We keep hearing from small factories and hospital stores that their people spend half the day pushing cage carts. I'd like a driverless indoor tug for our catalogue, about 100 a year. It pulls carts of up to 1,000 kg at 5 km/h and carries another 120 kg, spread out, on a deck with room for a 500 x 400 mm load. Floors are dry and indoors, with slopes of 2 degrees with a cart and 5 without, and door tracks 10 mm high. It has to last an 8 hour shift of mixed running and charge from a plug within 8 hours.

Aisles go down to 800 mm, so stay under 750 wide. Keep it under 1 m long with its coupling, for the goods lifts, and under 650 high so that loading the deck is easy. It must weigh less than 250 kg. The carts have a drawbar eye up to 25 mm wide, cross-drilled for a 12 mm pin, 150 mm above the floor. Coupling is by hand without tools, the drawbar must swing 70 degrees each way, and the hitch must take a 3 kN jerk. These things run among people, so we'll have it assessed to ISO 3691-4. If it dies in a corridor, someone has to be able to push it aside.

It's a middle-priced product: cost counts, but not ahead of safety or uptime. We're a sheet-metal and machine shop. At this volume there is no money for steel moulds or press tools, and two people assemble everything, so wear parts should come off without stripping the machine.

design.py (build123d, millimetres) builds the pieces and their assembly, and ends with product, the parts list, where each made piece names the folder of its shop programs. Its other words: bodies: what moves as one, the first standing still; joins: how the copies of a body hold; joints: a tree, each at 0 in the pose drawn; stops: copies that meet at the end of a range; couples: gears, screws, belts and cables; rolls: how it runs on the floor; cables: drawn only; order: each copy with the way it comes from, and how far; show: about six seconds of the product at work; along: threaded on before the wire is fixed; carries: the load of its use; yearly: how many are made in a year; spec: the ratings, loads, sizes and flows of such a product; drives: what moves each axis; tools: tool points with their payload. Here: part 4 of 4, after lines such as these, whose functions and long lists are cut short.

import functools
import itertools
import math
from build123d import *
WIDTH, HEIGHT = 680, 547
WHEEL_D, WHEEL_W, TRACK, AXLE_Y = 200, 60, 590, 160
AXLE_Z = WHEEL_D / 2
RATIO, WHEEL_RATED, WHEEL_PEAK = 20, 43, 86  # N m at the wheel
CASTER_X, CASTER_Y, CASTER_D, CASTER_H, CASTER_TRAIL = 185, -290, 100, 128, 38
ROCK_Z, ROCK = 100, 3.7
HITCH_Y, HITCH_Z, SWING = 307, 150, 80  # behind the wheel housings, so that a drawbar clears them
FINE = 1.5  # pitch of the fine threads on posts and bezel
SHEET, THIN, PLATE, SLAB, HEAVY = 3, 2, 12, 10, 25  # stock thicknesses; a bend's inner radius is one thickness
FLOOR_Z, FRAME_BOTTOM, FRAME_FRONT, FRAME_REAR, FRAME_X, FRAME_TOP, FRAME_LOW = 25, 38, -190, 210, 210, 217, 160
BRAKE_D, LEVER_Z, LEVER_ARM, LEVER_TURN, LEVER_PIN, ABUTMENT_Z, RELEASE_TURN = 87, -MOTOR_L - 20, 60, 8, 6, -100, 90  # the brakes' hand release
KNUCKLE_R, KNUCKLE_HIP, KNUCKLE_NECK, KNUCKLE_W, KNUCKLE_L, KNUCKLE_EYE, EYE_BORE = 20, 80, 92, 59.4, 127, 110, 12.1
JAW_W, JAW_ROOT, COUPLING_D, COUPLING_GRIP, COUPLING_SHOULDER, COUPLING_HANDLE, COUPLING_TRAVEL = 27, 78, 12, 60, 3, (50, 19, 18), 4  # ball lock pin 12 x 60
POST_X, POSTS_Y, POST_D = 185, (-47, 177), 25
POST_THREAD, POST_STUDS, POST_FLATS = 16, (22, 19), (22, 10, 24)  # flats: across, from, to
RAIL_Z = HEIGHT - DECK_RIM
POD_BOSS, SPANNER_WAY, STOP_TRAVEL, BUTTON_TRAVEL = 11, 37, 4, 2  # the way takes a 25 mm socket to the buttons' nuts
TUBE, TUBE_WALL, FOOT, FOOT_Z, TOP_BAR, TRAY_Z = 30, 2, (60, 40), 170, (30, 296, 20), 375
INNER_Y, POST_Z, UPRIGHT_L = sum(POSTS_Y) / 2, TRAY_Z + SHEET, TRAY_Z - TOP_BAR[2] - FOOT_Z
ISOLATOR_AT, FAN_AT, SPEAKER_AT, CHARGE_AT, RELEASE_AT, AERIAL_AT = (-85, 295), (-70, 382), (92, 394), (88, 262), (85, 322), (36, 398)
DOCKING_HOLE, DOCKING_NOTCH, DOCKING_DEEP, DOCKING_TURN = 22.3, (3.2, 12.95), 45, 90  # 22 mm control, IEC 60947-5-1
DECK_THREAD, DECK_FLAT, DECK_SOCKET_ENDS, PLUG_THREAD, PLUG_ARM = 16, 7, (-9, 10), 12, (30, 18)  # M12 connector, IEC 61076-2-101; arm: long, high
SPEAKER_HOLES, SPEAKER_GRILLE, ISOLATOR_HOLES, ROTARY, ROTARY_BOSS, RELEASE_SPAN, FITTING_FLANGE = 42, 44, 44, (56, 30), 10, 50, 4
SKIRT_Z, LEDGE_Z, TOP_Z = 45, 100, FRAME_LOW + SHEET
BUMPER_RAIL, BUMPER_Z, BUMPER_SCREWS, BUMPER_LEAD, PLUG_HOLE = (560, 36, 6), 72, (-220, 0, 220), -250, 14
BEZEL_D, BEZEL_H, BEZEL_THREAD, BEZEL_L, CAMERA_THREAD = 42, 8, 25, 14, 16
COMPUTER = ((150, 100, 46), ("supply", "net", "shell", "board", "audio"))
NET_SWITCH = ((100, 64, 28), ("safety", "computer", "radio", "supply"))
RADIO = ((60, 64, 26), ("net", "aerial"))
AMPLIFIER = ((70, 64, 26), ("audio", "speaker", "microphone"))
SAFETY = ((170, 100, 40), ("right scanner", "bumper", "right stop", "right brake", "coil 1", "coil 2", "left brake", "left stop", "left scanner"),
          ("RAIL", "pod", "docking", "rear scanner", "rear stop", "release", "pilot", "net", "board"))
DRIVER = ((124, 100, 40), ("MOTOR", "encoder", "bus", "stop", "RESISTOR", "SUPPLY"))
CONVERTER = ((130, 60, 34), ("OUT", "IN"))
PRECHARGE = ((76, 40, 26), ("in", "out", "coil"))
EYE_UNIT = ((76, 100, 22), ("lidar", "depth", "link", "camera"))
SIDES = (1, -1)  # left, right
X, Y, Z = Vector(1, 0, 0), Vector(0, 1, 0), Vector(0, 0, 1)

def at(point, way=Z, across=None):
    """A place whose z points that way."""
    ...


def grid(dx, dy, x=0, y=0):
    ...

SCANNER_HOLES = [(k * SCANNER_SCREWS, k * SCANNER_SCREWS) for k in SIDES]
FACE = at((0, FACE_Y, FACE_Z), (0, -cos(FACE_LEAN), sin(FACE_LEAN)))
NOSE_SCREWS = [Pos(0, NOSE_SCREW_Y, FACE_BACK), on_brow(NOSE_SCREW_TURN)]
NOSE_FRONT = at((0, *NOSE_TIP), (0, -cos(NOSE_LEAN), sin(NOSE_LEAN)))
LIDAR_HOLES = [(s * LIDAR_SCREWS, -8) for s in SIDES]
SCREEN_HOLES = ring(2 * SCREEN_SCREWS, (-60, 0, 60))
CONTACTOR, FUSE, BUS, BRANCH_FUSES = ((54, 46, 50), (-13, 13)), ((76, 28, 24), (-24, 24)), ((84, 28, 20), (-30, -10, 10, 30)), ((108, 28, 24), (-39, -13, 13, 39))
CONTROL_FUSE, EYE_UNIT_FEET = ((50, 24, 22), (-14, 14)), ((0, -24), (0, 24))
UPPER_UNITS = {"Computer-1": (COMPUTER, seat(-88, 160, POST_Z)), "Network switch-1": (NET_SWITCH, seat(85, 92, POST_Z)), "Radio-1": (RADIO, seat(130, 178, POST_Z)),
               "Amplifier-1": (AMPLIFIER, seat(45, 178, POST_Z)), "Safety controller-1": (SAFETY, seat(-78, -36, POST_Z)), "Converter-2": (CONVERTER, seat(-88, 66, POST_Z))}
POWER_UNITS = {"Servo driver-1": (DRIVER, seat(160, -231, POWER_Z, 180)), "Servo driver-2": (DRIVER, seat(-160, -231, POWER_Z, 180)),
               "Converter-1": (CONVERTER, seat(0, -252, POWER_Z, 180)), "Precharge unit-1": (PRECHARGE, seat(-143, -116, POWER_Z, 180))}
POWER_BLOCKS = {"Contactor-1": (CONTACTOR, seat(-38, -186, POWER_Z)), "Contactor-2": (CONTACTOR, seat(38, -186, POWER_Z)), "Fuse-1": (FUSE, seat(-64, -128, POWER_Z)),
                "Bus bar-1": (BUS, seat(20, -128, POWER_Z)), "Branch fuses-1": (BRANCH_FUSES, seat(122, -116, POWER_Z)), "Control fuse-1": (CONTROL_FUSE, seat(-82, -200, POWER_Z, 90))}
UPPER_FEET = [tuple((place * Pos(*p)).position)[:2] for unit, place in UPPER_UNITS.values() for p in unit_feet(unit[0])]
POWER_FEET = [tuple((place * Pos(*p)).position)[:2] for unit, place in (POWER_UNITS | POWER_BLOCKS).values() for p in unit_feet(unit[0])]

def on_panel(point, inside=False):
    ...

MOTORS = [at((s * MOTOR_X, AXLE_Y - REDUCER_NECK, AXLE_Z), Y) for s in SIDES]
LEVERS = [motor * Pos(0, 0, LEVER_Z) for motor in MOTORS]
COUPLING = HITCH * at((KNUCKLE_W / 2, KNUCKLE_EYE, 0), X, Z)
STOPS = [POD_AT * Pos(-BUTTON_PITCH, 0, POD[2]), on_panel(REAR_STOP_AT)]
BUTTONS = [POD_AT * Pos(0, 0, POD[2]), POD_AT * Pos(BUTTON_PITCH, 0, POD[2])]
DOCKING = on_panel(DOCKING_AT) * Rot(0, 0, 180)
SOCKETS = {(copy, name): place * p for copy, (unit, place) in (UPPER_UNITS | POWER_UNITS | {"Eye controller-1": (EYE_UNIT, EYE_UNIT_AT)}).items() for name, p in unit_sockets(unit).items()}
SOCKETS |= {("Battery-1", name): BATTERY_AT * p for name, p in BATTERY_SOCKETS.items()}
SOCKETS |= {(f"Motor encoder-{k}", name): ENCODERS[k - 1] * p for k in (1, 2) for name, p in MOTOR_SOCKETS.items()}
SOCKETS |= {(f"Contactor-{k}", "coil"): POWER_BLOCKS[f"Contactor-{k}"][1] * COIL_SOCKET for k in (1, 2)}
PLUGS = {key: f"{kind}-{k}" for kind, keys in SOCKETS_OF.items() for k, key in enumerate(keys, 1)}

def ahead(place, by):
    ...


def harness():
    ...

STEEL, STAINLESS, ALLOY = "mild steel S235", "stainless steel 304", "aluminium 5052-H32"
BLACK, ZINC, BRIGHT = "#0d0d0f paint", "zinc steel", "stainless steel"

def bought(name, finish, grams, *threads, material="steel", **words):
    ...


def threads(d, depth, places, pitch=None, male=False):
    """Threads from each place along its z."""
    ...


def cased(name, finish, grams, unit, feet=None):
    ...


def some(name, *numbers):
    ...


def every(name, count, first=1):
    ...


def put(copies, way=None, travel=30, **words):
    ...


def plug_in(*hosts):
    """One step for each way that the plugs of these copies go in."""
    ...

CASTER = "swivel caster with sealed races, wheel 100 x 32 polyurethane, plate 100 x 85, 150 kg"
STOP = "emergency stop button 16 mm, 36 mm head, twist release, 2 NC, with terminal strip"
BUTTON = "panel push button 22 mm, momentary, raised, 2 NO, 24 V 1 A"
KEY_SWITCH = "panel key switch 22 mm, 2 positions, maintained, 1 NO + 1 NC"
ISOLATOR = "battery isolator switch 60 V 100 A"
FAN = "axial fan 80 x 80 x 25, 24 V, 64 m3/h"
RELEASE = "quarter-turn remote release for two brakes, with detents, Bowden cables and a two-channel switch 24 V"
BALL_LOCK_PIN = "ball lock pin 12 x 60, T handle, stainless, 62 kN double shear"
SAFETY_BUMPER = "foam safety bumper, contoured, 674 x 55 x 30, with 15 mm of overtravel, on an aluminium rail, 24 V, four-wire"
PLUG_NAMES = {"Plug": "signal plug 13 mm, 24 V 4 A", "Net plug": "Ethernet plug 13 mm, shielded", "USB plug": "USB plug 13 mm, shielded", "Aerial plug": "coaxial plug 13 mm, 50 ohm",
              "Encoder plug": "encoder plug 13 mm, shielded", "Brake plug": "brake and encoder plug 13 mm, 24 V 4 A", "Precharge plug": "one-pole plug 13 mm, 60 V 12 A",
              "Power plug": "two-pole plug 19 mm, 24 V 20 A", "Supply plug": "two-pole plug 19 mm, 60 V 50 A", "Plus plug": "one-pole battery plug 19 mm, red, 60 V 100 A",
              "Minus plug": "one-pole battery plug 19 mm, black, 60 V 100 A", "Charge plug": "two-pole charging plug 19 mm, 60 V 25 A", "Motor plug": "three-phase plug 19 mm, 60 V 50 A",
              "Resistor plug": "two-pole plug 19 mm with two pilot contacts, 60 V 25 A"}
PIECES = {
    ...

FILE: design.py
    "Beam bush": bought("flanged composite bush 20 x 23 x 11.5, flange 30", "bronze", 12, material="steel strip with sintered bronze and PTFE lining"),
    "Hitch bush": bought("flanged composite bush 20 x 23 x 11.5, flange 30", "bronze", 12, material="steel strip with sintered bronze and PTFE lining"),
    "Rock stop": bought("rubber stop buffer 15 x 15, stud M5 x 8", "black rubber", 6, threads(5, -8, [(0, 0)], male=True), material="rubber"),
    "Swing stop": bought("rubber stop buffer 50 x 40, 13 kN, stud M10 x 10", "black rubber", 130, threads(10, -10, [(0, 0)], male=True), material="rubber"),
    "Coupling pin": bought(BALL_LOCK_PIN, BRIGHT, 75.8, material=STAINLESS),
    "Coupling handle": bought(BALL_LOCK_PIN, "black plastic", 16.1, material="PA6"),
    "Coupling button": bought(BALL_LOCK_PIN, "red paint", 1.48, material="aluminium"),
    "Caster plate": bought(CASTER, ZINC, 295),
    "Caster fork": bought(CASTER, ZINC, 304),
    "Caster wheel": bought(CASTER, "dark grey plastic", 198, material="polyurethane"),
    "Battery": bought("lithium iron phosphate battery 51.2 V 60 Ah, 100 A, with protection board, thermistor, CAN and a fused 20 A charging port", "#2b3a55 paint", 28000),
    "Fan": bought(FAN, "black plastic", 44, material="PBT"),
    "Fan rotor": bought(FAN, "dark grey plastic", 30, material="PBT"),
    "Fan guard": bought("snap-on finger guard for an 80 mm fan", "black plastic", 5, material="PA6"),
    "Speaker": bought("loudspeaker 52 mm, 8 ohm 5 W", "blackened steel", 70),
    "Isolator": bought(ISOLATOR, "black plastic", 190, threads(4, 9, grid(ISOLATOR_HOLES, ISOLATOR_HOLES)), material="PA6"),
    "Isolator knob": bought(ISOLATOR, "red plastic", 10, material="PA6"),
    "Brake release": bought(RELEASE, "black plastic", 220, threads(4, 9, grid(ISOLATOR_HOLES, ISOLATOR_HOLES)), material="PA6"),
    "Release handle": bought(RELEASE, "yellow plastic", 18, material="PA6"),
    "Docking switch": bought(KEY_SWITCH, "black plastic", 12, threads(22, -14, [(0, 0, -2)], FINE, True), material="PA6"),
    "Docking key": bought(KEY_SWITCH, "chrome", 24, material="zinc alloy"),
    "Docking nut": bought(KEY_SWITCH, "grey plastic", 2.5, threads(22, -5, [(0, 0, -THIN)], FINE), material="PA6"),
    "Docking contacts": bought(KEY_SWITCH, "grey plastic", 31, material="PA6"),
    "Charge socket": bought("keyed charging socket 60 V 20 A with pilot contact and cap", "black plastic", 40, threads(BEZEL_THREAD, -12, [(0, 0)], FINE, True), material="PA6"),
    "Aerial": bought("puck aerial 2.4 and 5 GHz, stud M12 x 1", "black plastic", 25, threads(12, -10, [(0, 0)], 1, True), material="ABS"),
    "Aerial nut": bought("thin lock nut M12 x 1", "nickel", 2, threads(12, 3, [(0, 0)], 1), material="brass"),
    "Ring nut": bought("thin lock nut M25 x 1.5", "nickel", 9, threads(BEZEL_THREAD, 4, [(0, 0)], FINE), material="brass"),
    "Scanner base": bought("2D laser scanner 24 V 4 W, 270 degrees, 10 m, with field outputs", "aluminium", 85, threads(4, 9, SCANNER_HOLES), material="aluminium"),
    "Scanner head": bought("2D laser scanner 24 V 4 W, 270 degrees, 10 m, with field outputs", "black plastic", 45, material="PC"),
    "Lidar base": bought("mapping LiDAR 5 V 1 W, 360 degrees, 25 m", "black plastic", 25, threads(3, 7, LIDAR_HOLES), material="ABS"),
    "Lidar head": bought("mapping LiDAR 5 V 1 W, 360 degrees, 25 m", "black plastic", 22, material="PC"),
    "Standoff": bought("hexagon standoff M4 x 60, female-female, nickel-plated brass", "nickel", 16, threads(4, 10, [(0, 0), at((0, 0, FRAME_LOW - LEDGE_Z), -Z)]), material="brass"),
    "Bumper strip": bought(SAFETY_BUMPER, "black rubber", 200, material="foam"),
    "Bumper rail": bought(SAFETY_BUMPER, "aluminium", 320, threads(4, BUMPER_RAIL[2], [(x, 0) for x in BUMPER_SCREWS]), material="aluminium"),
    "Shell pilot": bought("press-in pilot pin 6 x 16, with head, knurl and tapered tip", BRIGHT, 3.9, material="stainless steel"),
    "Lamp": bought("LED light bar 300 mm, violet, 24 V 4 W", "#8a5cff plastic", 60, material="PC"),
    **{name: bought("nylon snap-in grommet for a 25 mm hole, bore 22, 3 mm panel", "black plastic", 1, material="PA6") for name in ("Grommet", "Panel grommet")},
    "Frame grommet": bought("nylon snap-in grommet for a 30 mm hole, bore 26, 12 mm wall", "black plastic", 3, material="PA6"),
    **{f"{use} saddle": bought("nylon push-mount wire saddle 20 x 36 inside, for a 6 mm hole", "black plastic", 2, material="PA6") for use in ("Wire", "Riser")},
    **{f"{use} clip": bought("self-adhesive nylon cable clip, 5 to 6.5 mm", "black plastic", 1, material="PA6") for use in ("Cable", "Deck", "Tail")},
    "Face tape": bought("double-sided acrylic foam tape 1.1 mm", "black rubber", 20, material="foam"),
    "Deck grommet": bought("nylon snap-in grommet for a 12 mm hole, bore 9, 2 mm panel", "black plastic", 0.4, material="PA6"),
    "Servo driver": cased("servo driver 48 V, 25 A rated, 50 A peak, CAN, safe stop 1, safely limited torque and safe torque off, braking chopper 20 A", "dark grey paint", 620, DRIVER),
    "Converter": cased("DC converter 48 V to 24 V 200 W, with constant current limit", "aluminium", 420, CONVERTER),
    "Precharge unit": cased("precharge unit 60 V: 47 ohm 25 W with 24 V relay", "grey paint", 90, PRECHARGE),
    "Contactor": cased("DC contactor 80 V 100 A, coil 24 V 2 W", "black plastic", 230, CONTACTOR),
    "Fuse": cased("fuse 60 A 80 V in a covered holder", "#c0281e plastic", 70, FUSE),
    "Control fuse": cased("fuse 10 A 80 V in a covered holder", "#c0281e plastic", 35, CONTROL_FUSE),
    "Bus bar": cased("bus bar 100 A, four M6 studs", "black plastic", 100, BUS),
    "Branch fuses": cased("fuse block 80 V, one inlet, fuses 30 A, 30 A and 5 A, covered", "#c0281e plastic", 120, BRANCH_FUSES),
    "Braking resistor": bought("braking resistor 3.3 ohm 200 W, aluminium cased, with thermal switch", "aluminium", 480, material="aluminium"),
    "Computer": cased("passively cooled navigation computer 24 V 40 W, with a 24 V powered USB port", "dark grey paint", 1100, COMPUTER),
    "Network switch": cased("Ethernet switch 24 V 3 W, with a powered port", "#30507a paint", 220, NET_SWITCH),
    "Radio": cased("wireless LAN module 24 V 3 W", "white paint", 110, RADIO),
    "Amplifier": cased("USB audio interface and amplifier 5 V 3 W", "aluminium", 90, AMPLIFIER),
    "Safety controller": cased("two-channel safety controller 24 V 5 W, with speed monitoring, short-proof supply outputs and two safe brake outputs 1 A", "#f2c400 plastic", 560, SAFETY),
    "Eye controller": cased("display controller and USB hub 24 V 6 W", "grey paint", 140, EYE_UNIT, EYE_UNIT_FEET),
    "Eye screen": bought("round 5-inch LCD 5 V 2 W with cover glass", "#a9aeb6 plastic", 150, threads(3, 5.5, SCREEN_HOLES), material="glass in an aluminium frame"),
    "Depth camera": bought("stereo depth camera, USB 5 V 2 W", "#26262a plastic", 30, material="aluminium"),
    "Camera": bought("USB camera 5 V 1 W, barrel M16 x 1.5", "chrome", 22, threads(CAMERA_THREAD, 16, [(0, 0)], FINE, True), material="aluminium"),
    "Microphone": bought("electret microphone 9.7 x 4.5", "aluminium", 0.7, material="aluminium"),
    "Bonded boss": bought("bonding fastener M4, base 22", BRIGHT, 6, threads(4, 7, [(0, 0, 1)]), material="stainless steel"),
    "Shell grommet": bought("soft rubber mounting grommet for a 16 mm hole, bore 6, 4 mm panel", "black rubber", 2, material="rubber"),
    "Shell screw": bought("shoulder screw 6 x 16, M5, ISO 7379, 12.9", "blackened steel", 7.3, threads(5, -7.1, [(0, 0, -2.4)], male=True), material="alloy steel 12.9"),
    "Deck socket": bought("circular connector M12 A, 12 pins, panel, rear mount, with flat, 30 V, 1.5 A", "nickel", 20, threads(DECK_THREAD, DECK_SOCKET_ENDS[1], [(0, 0)], FINE, True),
                          threads(PLUG_THREAD, -9, [(0, 0, DECK_SOCKET_ENDS[1])], 1), material="brass"),
    "Socket nut": bought("thin lock nut M16 x 1.5", "nickel", 3, threads(DECK_THREAD, 3, [(0, 0)], FINE), material="brass"),
    "Deck plug": bought("moulded angled M12 plug, 12 pins, 30 V 1.5 A", "black plastic", 16, threads(PLUG_THREAD, -8, [(0, 0)], 1, True), material="PA6"),
    **{kind: bought(f"coded latching {name}", {"Plus plug": "red plastic"}.get(kind, "black plastic"), 18 if "19 mm" in name else 6, material="PA6") for kind, name in PLUG_NAMES.items()},
    "Deck knob": bought("star knob 32, M6 x 18 stud", "black plastic", 15, threads(6, -18, [(0, 0)], male=True), material="PA6"),
    "Stop button": bought(STOP, "black plastic", 10, threads(16, -10, [(0, 0)], 1, True), material="PA6"),
    "Stop head": bought(STOP, "#f0485a plastic", 8, material="PA6"),
    "Stop nut": bought("thin lock nut M16 x 1", "nickel", 3, threads(16, 4, [(0, 0)], 1), material="brass"),
    "Button": bought(BUTTON, "chrome", 24, threads(22, -16, [(0, 0)], 1, True), material="PA6"),
    "Blue cap": bought(BUTTON, "#3d8fe0 plastic", 2, material="PC"),
    "Green cap": bought(BUTTON, "#12452f plastic", 2, material="PC"),
    "Button nut": bought("thin lock nut M22 x 1", "nickel", 4, threads(22, 3, [(0, 0)], 1), material="brass"),
}
PIECES["Post"]["threads"] = threads(POST_THREAD, -POST_STUDS[0], [(0, 0)], FINE, True) + threads(POST_THREAD, POST_STUDS[1], [(0, 0, RAIL_Z - POST_Z)], FINE, True)
PIECES["Bezel"]["threads"] = threads(BEZEL_THREAD, 2.5 - BEZEL_L, [(0, 0, -2.5)], FINE, True) + threads(CAMERA_THREAD, BEZEL_L + 3, [(0, 0, -BEZEL_L)], FINE)
PIECES["Top bar"]["threads"] = threads(POST_THREAD, TOP_BAR[2], [(0, y - INNER_Y) for y in POSTS_Y], FINE)

BODIES, JOINTS, JOINS, COUPLES, DRIVES, DRIVE_STEPS, INNER_STEPS, WHEEL_STEPS = {"chassis": ["Floor-1"]}, [], [], [], [], [], [], []
BODIES["caster beam"] = ["Caster beam-1", *every("Beam ear", 2), *every("Beam bush", 2), *every("Caster plate", 2), *every("Caster screw", 8)]
BODIES["hitch"] = ["Knuckle-1", *every("Hitch bush", 2), "Coupling pin-1", "Coupling handle-1"]
JOINTS += [{"name": "rock", "type": "hinge", "on": "chassis", "moves": "caster beam", "at": [0, CASTER_Y, ROCK_Z], "axis": [0, 1, 0], "range": [-ROCK, ROCK]},  # follows uneven ground
           {"name": "hitch", "type": "hinge", "on": "chassis", "moves": "hitch", "at": [0, HITCH_Y, HITCH_Z], "axis": [0, 0, 1], "range": [-SWING, SWING]}]
for k, s, side in ((1, 1, "left"), (2, -1, "right")):
    own, pair, out = lambda *names: [f"{name}-{k}" for name in names], (2 * k - 1, 2 * k), X * s
    plate, cover = f"{side.title()} side plate-1", f"{side.title()} housing-1"
    BODIES[f"{side} wheel"] = own("Axle", "Inner spacer", "Axle circlip", "Reducer key", "Wheel key", "Wheel centre", "Wheel tread", "Wheel washer", "Wheel nut", "Reducer output") + some("Bearing inner ring", *pair)
    BODIES[f"{side} rotor"], BODIES[f"{side} fork"], BODIES[f"{side} caster"] = own("Motor rotor", "Reducer input"), own("Caster fork"), own("Caster wheel")
    JOINTS += [{"name": f"{side} wheel", "type": "hinge", "on": "chassis", "moves": f"{side} wheel", "at": [s * TRACK / 2, AXLE_Y, AXLE_Z], "axis": [1, 0, 0]},
               {"name": f"{side} rotor", "type": "hinge", "on": "chassis", "moves": f"{side} rotor", "at": list(MOTORS[k - 1].position), "axis": [0, 1, 0]},
               {"name": f"{side} swivel", "type": "hinge", "on": "caster beam", "moves": f"{side} fork", "at": [s * CASTER_X, CASTER_Y, CASTER_H], "axis": [0, 0, 1]},
               {"name": f"{side} caster", "type": "hinge", "on": f"{side} fork", "moves": f"{side} caster", "at": [s * CASTER_X, CASTER_Y + CASTER_TRAIL, CASTER_D / 2], "axis": [1, 0, 0]}]
    COUPLES.append({"follows": f"{side} rotor", "drive": f"{side} wheel", "ratio": RATIO * s, "between": own("Reducer input", "Reducer output"), "unit": True})
    DRIVES.append({"joint": f"{side} wheel", "by": own("Motor stator", "Motor rotor"), "rated": WHEEL_RATED, "peak": WHEEL_PEAK, "speed": 800, "brake": True})
    BODIES[f"{side} brake lever"] = own("Brake lever")
    JOINTS.append({"name": f"{side} brake lever", "type": "hinge", "on": "chassis", "moves": f"{side} brake lever", "at": list(LEVERS[k - 1].position), "axis": [-1, 0, 0], "range": [0, LEVER_TURN]})
    COUPLES.append({"follows": f"{side} brake lever", "drive": "brake release", "ratio": LEVER_TURN / RELEASE_TURN, "cable": True})
    JOINS += [[plate, member, "weld"] for member in ("Floor-1", "Front member-1", "Rear member-1", *some("Outrigger", k, k + 2))]  # MIG fillets, located by tabs and a jig
    JOINS += [[*own("Housing cap"), cover, "weld"], [*own("Frame grommet"), plate, "snap"]]
    JOINS += [[*own("Pivot lug"), "Floor-1", "weld"], [*own("Beam ear"), "Caster beam-1", "weld"], [*own("Hitch lug"), "Hitch plate-1", "weld"], [*own("Deck rib"), "Deck-1", "weld"]]
    JOINS += [[f"Upright-{j}", bar, "weld"] for j in pair for bar in (f"Upright foot-{j}", *own("Top bar"))]
    JOINS += [[f"Bearing outer ring-{j}", *own("Bearing housing"), "press"] for j in pair] + [[f"Bearing inner ring-{j}", *own("Axle"), "press"] for j in pair]
    JOINS += [[*own(a, b), "press"] for a, b in (("Reducer key", "Axle"), ("Wheel key", "Axle"), ("Beam bush", "Beam ear"), ("Deck nut", "Deck rib"))]
    JOINS += [[*own(a), b, "press"] for a, b in (("Hitch bush", "Knuckle-1"), ("Tray nut", "Top plate-1"), ("Hitch dowel", "Rear member-1"), ("Shell nut", "Rear panel-1"))]
    JOINS += [[*own("Reducer input", "Motor rotor"), "press"]]  # a keyed push fit, and the input has bearings of its own
    JOINS += [[*own(a, b), "snap"] for a, b in (("Bore circlip", "Bearing housing"), ("Axle circlip", "Axle"))]
    clips = every("Cable clip", 2) if s > 0 else every("Cable clip", 4, 3)
    JOINS += [[clip, f"Upright-{pair[n % 2]}", "glue"] for n, clip in enumerate(clips)]
    bearing = lambda j: put([f"Bearing inner ring-{j}", f"Bearing outer ring-{j}"], out, 70)
    DRIVE_STEPS += [
        {"group": f"{side} drive", "steps": [put(own("Reducer case", "Reducer output", "Reducer input")), put(own("Motor case", "Motor stator", "Motor rotor", "Motor brake", "Brake lever", "Motor encoder"), -Y, 50),
                                             put(every("Motor screw", 4, 4 * k - 3), -Y, 195), *plug_in(*own("Motor encoder"))]},
        put(f"@{side} drive", path=[list(-out * 5), [0, 0, 180]]),
        {"group": f"{side} axle", "steps": [put(own("Axle")), put(own("Wheel key"), Y, 15)]},
        {"group": f"{side} hub", "steps": [put(own("Bearing housing")), bearing(pair[0]), put(own("Outer spacer"), out, 60), put(own("Inner spacer"), out, 60), bearing(pair[1]),
                                           put(own("Bore circlip"), out, 15), put(f"@{side} axle", out, 180), put(own("Axle circlip"), -out, 115), put(own("Reducer key"), Y, 15)]},
        put(f"@{side} hub", out, 125), put(every("Hub screw", 4, 4 * k - 3), out, 40), put(every("Reducer screw", 4, 4 * k - 3), out, 55)]
    INNER_STEPS += [{"group": f"{side} inner frame", "steps": [put(own("Top bar")), put(some("Upright", *pair), -Z), put(some("Upright foot", *pair), out)]},
                    put(f"@{side} inner frame", Z, 230), put(every("Foot screw", 4, 4 * k - 3), out), put(clips, out)]
    WHEEL_STEPS += [put(own("Wheel centre", "Wheel tread"), out, 80), put(own("Wheel washer"), out), put(own("Wheel nut"), out),
                    {"group": f"{side} housing", "steps": [put(cover), put(own("Housing cap"), -Y, 80)]}, put(f"@{side} housing", out, 160)]
# A stop button latches when pressed and is freed by a twist; only its stroke is a joint
for name, cap, place, travel in (("stop button", "Stop head-1", STOPS[0], STOP_TRAVEL), ("rear stop button", "Stop head-2", STOPS[1], STOP_TRAVEL),
                                 ("reset button", "Blue cap-1", BUTTONS[0], BUTTON_TRAVEL), ("start button", "Green cap-1", BUTTONS[1], BUTTON_TRAVEL),
                                 ("coupling button", "Coupling button-1", COUPLING, COUPLING_TRAVEL)):
    BODIES[name] = [cap]
    JOINTS.append({"name": name, "type": "slide", "on": "hitch" if place is COUPLING else "chassis", "moves": name, "at": list(place.position), "axis": list(ahead(place, -1) - place.position), "range": [0, travel]})
BODIES["isolator"], BODIES["brake release"], BODIES["fan"], BODIES["docking key"] = ["Isolator knob-1"], ["Release handle-1"], ["Fan rotor-1"], ["Docking key-1"]
JOINTS.append({"name": "docking key", "type": "hinge", "on": "chassis", "moves": "docking key", "at": list(DOCKING.position), "axis": [0, -1, 0], "range": [0, DOCKING_TURN]})
JOINTS.append({"name": "fan", "type": "hinge", "on": "chassis", "moves": "fan", "at": list(on_panel(FAN_AT).position), "axis": [0, 1, 0]})
JOINTS.append({"name": "isolator", "type": "hinge", "on": "chassis", "moves": "isolator", "at": list(on_panel(ISOLATOR_AT).position), "axis": [0, 1, 0], "range": [0, 90]})

JOINTS.append({"name": "brake release", "type": "hinge", "on": "chassis", "moves": "brake release", "at": list(on_panel(RELEASE_AT).position), "axis": [0, 1, 0], "range": [0, RELEASE_TURN]})
JOINS += [[member, "Floor-1", "weld"] for member in ("Front member-1", "Rear member-1")] + [["Tail bar-1", "Rear member-1", "weld"]]
JOINS += [[part, "Ledge-1", "weld"] for part in ("Skirt-1", "Collar-1", *every("Nose spacer", 4))]
JOINS += [[rib, part, "weld"] for rib in every("Cross rib", 3) for part in ("Deck-1", *every("Deck rib", 2))]  # TIG stitches
JOINS += [[PLUGS[key], key[0], "press"] for key in SOCKETS]  # each plug has a latch, which isn't drawn
JOINS += [[part, f"{host}-1", "press"] for host, count in (("Prow", 2), ("Pod", 4)) for part in every(f"{host} insert", count)]  # knurled inserts, pressed in hot
JOINS += [[part, "Upper tray-1", "press"] for part in every("Board standoff", 4)] + [[part, "Upper tray-1", "snap"] for part in every("Riser saddle", 2)]
JOINS += [[part, "Power tray-1", "snap"] for part in every("Grommet", 4)] + [[part, "Ledge-1", "snap"] for part in every("Wire saddle", 4)]
JOINS += [[clip, part, "glue"] for clip, part in zip(every("Deck clip", 4), [*every("Cross rib", 3), "Deck-1"])] + [[clip, "Rear member-1", "glue"] for clip in every("Tail clip", 3)]
JOINS += [["Coupling pin-1", "Knuckle-1", "snap"], ["Shell pilot-1", "Top plate-1", "press"], ["Panel grommet-1", "Rear panel-1", "snap"]]
JOINS += [["Docking contacts-1", "Docking switch-1", "press"]]  # the carrier is pushed onto the barrel; its lock isn't drawn
JOINS += [[part, "Shell-1", "snap"] for part in every("Shell grommet", 2)]
JOINS += [[part, host, how] for part in every("Magnet", 4) for host, how in (("Shell-1", "glue"), ("Top plate-1", "magnet"))]
JOINS += [["Face tape-1", part, "glue"] for part in ("Shell-1", "Face-1")] + [[part, "Face-1", "glue"] for part in every("Bonded boss", 4)]
JOINS += [["Pin circlip-1", "Hitch pin-1", "snap"], ["Deck grommet-1", "Deck-1", "snap"], ["Microphone-1", "Pod-1", "glue"],
          ["Fan guard-1", "Fan-1", "snap"], ["Battery pad-1", "Battery tray-1", "glue"], *[[pad, "Battery strap-1", "glue"] for pad in every("Strap pad", 2)]]

OUTWARD = ahead(FACE, 1) - FACE.position
BROW_WAY = ahead(FACE * NOSE_SCREWS[1], 1) - (FACE * NOSE_SCREWS[1]).position
NOSE_WAY = ahead(NOSE_FRONT, 1) - NOSE_FRONT.position
ORDER = [
    put("Floor-1"), put("Front member-1", Z), put("Rear member-1", Y), put("Left side plate-1", X, 90), put("Right side plate-1", -X, 90), put("Tail bar-1", Y, 70),
    put(some("Outrigger", 1, 3), X), put(some("Outrigger", 2, 4), -X), put(every("Pivot lug", 2), Z), put("Frame grommet-1", X, 20), put("Frame grommet-2", -X, 20),
    put(every("Rock stop", 4), Z), put(every("Hitch dowel", 2), Y, 15),
    *[step for k, s in enumerate(SIDES, 1) for step in (put(f"Braking resistor-{k}", X * s), put(every("Resistor screw", 4, 4 * k - 3), X * s))],
    {"group": "beam", "steps": [put("Caster beam-1"), put(every("Beam ear", 2), -Z), put("Beam bush-1", -Y, 15), put("Beam bush-2", Y, 15),
                                *[put([f"Caster {part}-{k}" for part in ("plate", "fork", "wheel")], -Z) for k in (1, 2)], put(every("Caster screw", 8), -Z, 20)]},
    put("@beam", Z, 140), put("Beam pin-1", -Y, 110), put("Keeper-1", path=[[0, 0, -5], [0, -50, 0]]), put(every("Keeper screw", 2), -Y),
    {"group": "hitch", "steps": [put("Hitch plate-1"), put(every("Hitch lug", 2), Y), put(every("Swing stop", 2), Y),
                                 {"group": "knuckle", "steps": [put("Knuckle-1"), put("Hitch bush-1", Z, 15), put("Hitch bush-2", -Z, 15)]},
                                 put("@knuckle", Y, 50), put("Hitch pin-1", Z, 75), put("Pin circlip-1", -Z, 10)]},
    put("@hitch", Y, 90), put(every("Hitch screw", 4), Y, 40), put(["Coupling pin-1", "Coupling handle-1", "Coupling button-1"], X, 75),
    put(every("Tail clip", 3), Y, 80), put(["Scanner base-3", "Scanner head-3"], path=[[0, 0, 8.5], [0, 80, 0]]), put(every("Tail screw", 2), -Z, 40),
    *DRIVE_STEPS, put("Battery tray-1", Z, 180), put(every("Battery tray screw", 2), Z), put("Battery pad-1", Z, 180), put("Battery-1", Z, 180),
    {"group": "strap", "steps": [put("Battery strap-1"), put(every("Strap pad", 2), -Z, 160)]}, put("@strap", Z, 160), put(every("Strap screw", 4), Z),
    *INNER_STEPS,
    {"group": "rear panel", "steps": [
        put("Rear panel-1"), put(every("Shell nut", 2), Y, 15), put(["Fan-1", "Fan rotor-1"], -Y), put(every("Fan screw", 4), Y), put("Fan guard-1", -Y), put("Speaker-1", -Y), put(every("Speaker screw", 4), -Y),
        put(["Isolator-1", "Isolator knob-1"], -Y, 45), put(["Brake release-1", "Release handle-1"], -Y, 45), put(every("Isolator screw", 8), Y),
        put("Panel grommet-1", Y, 12), put(["Charge socket-1", "Aerial-1"], Y), put(["Stop button-2", "Stop head-2"], Y, 40), put(["Ring nut-1", "Aerial nut-1", "Stop nut-2"], -Y, 40),
        put("Deck socket-1", -Y), put("Socket nut-1", Y), put(["Docking switch-1", "Docking key-1"], Y), put("Docking nut-1", -Y), put("Docking contacts-1", -Y)]},
    put("@rear panel", Y, 100), put(every("Panel screw", 3), Z, 180),
    {"group": "nose", "steps": [put("Ledge-1"), put(every("Nose spacer", 4), -Z), put("Skirt-1", -Z), put("Collar-1", Z), {"group": "prow", "steps": [put("Prow-1"), put(every("Prow insert", 2), Y, 12)]},
                                put("@prow", -Y), put(every("Prow screw", 2), Y), *[put([f"Scanner base-{k}", f"Scanner head-{k}"], Z) for k in (1, 2)], put(every("Scanner screw", 4), -Z),
                                put(every("Standoff", 4), Z), put(every("Standoff screw", 4), -Z), put(["Bumper strip-1", "Bumper rail-1"], -Y), put(every("Bumper screw", 3), Y),
                                put("Lamp-1", -Z, 60), put(every("Lamp screw", 2), -Z), put(every("Wire saddle", 4), -Z, 15)]},
    put("@nose", Z, 130), put(every("Nose screw", 4), Z, 70),
    {"group": "top plate", "steps": [put("Top plate-1"), put(every("Tray nut", 2), -Z, 10), put("Shell pilot-1", -Z, 20)]}, put("@top plate", Z, 220), put(every("Top screw", 4), Z),
    {"group": "power tray", "steps": [put("Power tray-1"), put(every("Grommet", 4), Z, 12), put([*POWER_UNITS, *POWER_BLOCKS], Z), put(every("Power unit screw", len(POWER_FEET)), -Z),
                                      *plug_in(*POWER_UNITS, *POWER_BLOCKS)]},
    put("@power tray", Z, 220), put(every("Power tray screw", 4) + every("Front tray screw", 2), Z), *plug_in("Battery-1"),
    {"group": "upper tray", "steps": [put("Upper tray-1"), put(every("Board standoff", 4), -Z, 15), put(list(UPPER_UNITS), Z), put(every("Upper unit screw", len(UPPER_FEET)), -Z),
                                      put("IO board-1", Z), put(every("Board screw", 4), Z), put(every("Riser saddle", 2), -Y, 15), *plug_in(*UPPER_UNITS)]},
    put("@upper tray", Z), put(every("Upper tray screw", 4), Z), put(every("Post", 4), Z),
    {"group": "shell", "steps": [
        put("Shell-1"), put(every("Shell grommet", 2), Y, 12), put(every("Magnet", 4), -Z),
        {"group": "face", "steps": [put("Face-1"), put("Face tape-1", OUTWARD)]}, put("@face", path=[list(-OUTWARD * 45), [0, 0, -320]]), put(every("Bonded boss", 4), -OUTWARD),
        {"group": "brow", "steps": [put("Camera housing-1"), put(["Lidar base-1", "Lidar head-1"], Z), put(every("Lidar screw", 2), -Z), put("Depth camera-1", -NOSE_WAY, 12),
                                    put(every("Camera screw", 2), -NOSE_WAY, 12)]},
        put("@brow", OUTWARD), put("Brow screw-1", -OUTWARD), put("Brow screw-2", -BROW_WAY),
        put("Bezel-1", OUTWARD), put("Ring nut-2", -OUTWARD), put("Camera-1", -OUTWARD),
        {"group": "eyes", "steps": [put("Eye bracket-1"), put("Eye controller-1", -OUTWARD), put(every("Eye unit screw", 2), OUTWARD), put(every("Eye screen", 2), OUTWARD),
                                    put(every("Screen screw", 6), -OUTWARD), *plug_in("Eye controller-1")]},
        put("@eyes", -OUTWARD, 40), put(every("Bracket screw", 4), -OUTWARD)]},
    put("@shell", Z, 380), put(every("Shell screw", 2), Y),
    put(every("Rail", 2), Z), put(every("Post nut", 4), Z),
    {"group": "deck", "steps": [
        put("Deck-1"), *[step for k in (1, 2) for step in ({"group": f"rib {k}", "steps": [put(f"Deck rib-{k}"), put(f"Deck nut-{k}", Z, 35)]}, put(f"@rib {k}", -Z, 50))],
        put(every("Cross rib", 3), -Z, 50), put(every("Deck clip", 3), -Z), put("Deck clip-4", -Y, 15), put("Deck grommet-1", -Y, 12),
        {"group": "pod", "steps": [put("Pod-1"), put(every("Pod insert", 4), Y, 12), put("Microphone-1", path=[[0, 0, 17], [0, 50, 0]]), put(["Stop button-1", "Stop head-1"], -Y, 40),
                                   put(["Button-1", "Blue cap-1"], -Y, 40), put(["Button-2", "Green cap-1"], -Y, 40), put(["Stop nut-1", "Button nut-1", "Button nut-2"], Y, 35)]},
        put("@pod", -Y), put(every("Pod screw", 4), Y, 15)]},
    put("@deck", Z, 50), put(every("Deck knob", 2), -Z, 20), put("Deck plug-1", Y, 15),
    *WHEEL_STEPS, put(every("Housing screw", 2), Z), put(every("Housing rear screw", 4), Y), put(every("Housing tab screw", 2), -Z, 20),
]

product = {
    "name": "Autonomous tug for 1,000 kg",
    "yearly": 100,
    "pieces": PIECES,
    "bodies": BODIES,
    "joins": JOINS,
    "joints": JOINTS,
    "stops": [{"joint": "rock", "at": s * ROCK, "between": ["Caster beam-1", f"Rock stop-{k}"]} for k, s in enumerate(SIDES, 1)]
             + [{"joint": "hitch", "at": -s * SWING, "between": ["Knuckle-1", f"Swing stop-{k}"]} for k, s in enumerate(SIDES, 1)],
    "couples": COUPLES,
    "drives": DRIVES,
    "tools": [{"on": "Deck-1", "at": [0, 0, HEIGHT], "payload_kg": 120}],
    "rolls": {"along": [0, -1, 0], "wheels": [["left wheel", "Wheel tread-1"], ["right wheel", "Wheel tread-2"], ["left caster", "Caster wheel-1"], ["right caster", "Caster wheel-2"]]},
    "carries": [{"on": ["Deck-1"], "newtons": 1180}],
    # Rails: 51.2 V, 60 A from the battery through fuse and isolator (10 mm2). From there two contactors in series feed the branch fuses: 30 A for each driver, and 5 A for the lead by which
    #   the precharge unit fills the drivers first. The bus bar is the minus. A 10 A fuse on a short tap (4 mm2 in, 1.5 mm2 out) feeds the precharge unit and two converters of 24 V, 8.3 A.
    #   The upper one feeds only the safety controller (2.9 A), whose short-proof outputs serve brakes, contactors, scanners and the drivers' logic.
    #   The lower one feeds the I/O board (3 A), which has a 4 A fuse and makes 5 and 3.3 V; no fault on this rail reaches the other.
    #   The charging socket goes to the battery's own fused port; its pilot contact blocks driving through the safety controller. The battery reports on the board's CAN.
    # Motors: each driver takes 6 mm2. Its orange cable carries three phases of 2.5 mm2 (20 A rated, 40 A peak), its green one the encoder and Hall sensors, its violet one CAN from the
    #   I/O board, its yellow one the stop signals and 24 V for its logic, and its white one its own braking resistor (1 kW at 58 V) with the thermal switch, which stops the tug.
    # Brakes: only the safety controller feeds them (24 V, 0.83 A each), switching both poles, by a yellow cable that also brings it the encoder's second output. Together they hold 1,600 N,
    #   against 460 N from cart and deck load on the rated slope. Without power, the yellow handle on the rear panel lifts both by Bowden cables and stays in its detent; its switch blocks driving.
    # Slopes: it works indoors, to 5 degrees alone and 2 with a cart, and the inertial sensor stops it where a slope grows steeper. It brakes at 0.5 m/s2, alone or with a cart;
    #   with a cart on a fall that eases to 0.1 at 2 degrees, where it keeps to 0.7 m/s. So no ramp asks a friction of more than 0.4 of the tyres.
    # Stop: both stop buttons (the pod's by its lead under the deck and the socket on the rear panel), the bumper and the three scanners reach the safety controller in two channels.
    #   A button or scanner trips a stop of category 1: the drivers brake on that ramp with the steering held, while the safety controller watches it. At standstill,
    #   or at once if the ramp is missed, it drops the drivers' torque, both contactors, the precharge relay's supply and the brakes' current. The bumper drops them all at once, with no ramp.
    #   Blue resets and green starts. The controller sizes the scanners' fields by speed and slope, so that the tug stands before it touches, and mutes none while the tug drives itself.
    #   It reverses by itself only without a cart, at 0.3 m/s. The rear scanner guards the gap to the cart, and reads the cart's angle so that the tug steers out before the hitch meets a buffer.
    # Docking: only the key on the rear panel mutes a field. The tug then moves only while the green button is held (two channels), which is at the nose, 0.8 m from the coupling:
    #   at 0.05 m/s, with 12 N m a wheel (240 N). Letting go sets the brakes, and the coupling pin is fitted then. From that speed the full train stops in 5 mm, of the bumper's 15.
    # I/O board: 24 V for the computer; a self-resetting fuse each for network switch, lamp, fan and precharge relay, the last through a contact of the safety controller; serial link to the computer.
    #   Only leads with the same pin-out have the same plug on it, so none fits where it would do harm.
    # Air: the fan draws in under the shell's front edge, over drivers and converter and along both faces of the upper tray, and blows out behind the computer.
    # Computer: Ethernet to safety controller and radio; USB to the amplifier with speaker and microphone, and through the shell's one plug to the eye controller, which serves both screens,
    #   both cameras and the LiDAR. The microphone shares the pod's lead as far as the rear panel. A cable is drawn as one round sheath, and the board's plugs are left off
    "cables": harness(),
    "order": ORDER,
    "show": [{"light": True, "seconds": 0.4}, {"move": {"roll": 700}, "seconds": 1.8},
             {"move": {"hitch": 60, "left swivel": 45, "right swivel": 45}, "seconds": 1},
             {"move": {"hitch": -60, "left swivel": -45, "right swivel": -45}, "seconds": 1.2},
             {"move": {"hitch": 0, "left swivel": 0, "right swivel": 0}, "seconds": 0.8},
             {"move": {"roll": 1300}, "seconds": 1.5}],
    "spec": {"size": [WIDTH, None, HEIGHT], "grams": 220000, "volts": 51.2, "watts": 300, "run_hours": 8,
             "loads": [{"on": "Coupling pin-1", "newtons": 3000, "way": [0, 1, 0], "at": [0, HITCH_Y + KNUCKLE_EYE, HITCH_Z]}, {"on": "Deck-1", "newtons": 1180, "way": [0, 0, -1]},
                       {"joint": "left wheel", "newton_metres": WHEEL_PEAK}, {"joint": "right wheel", "newton_metres": WHEEL_PEAK}]},
}
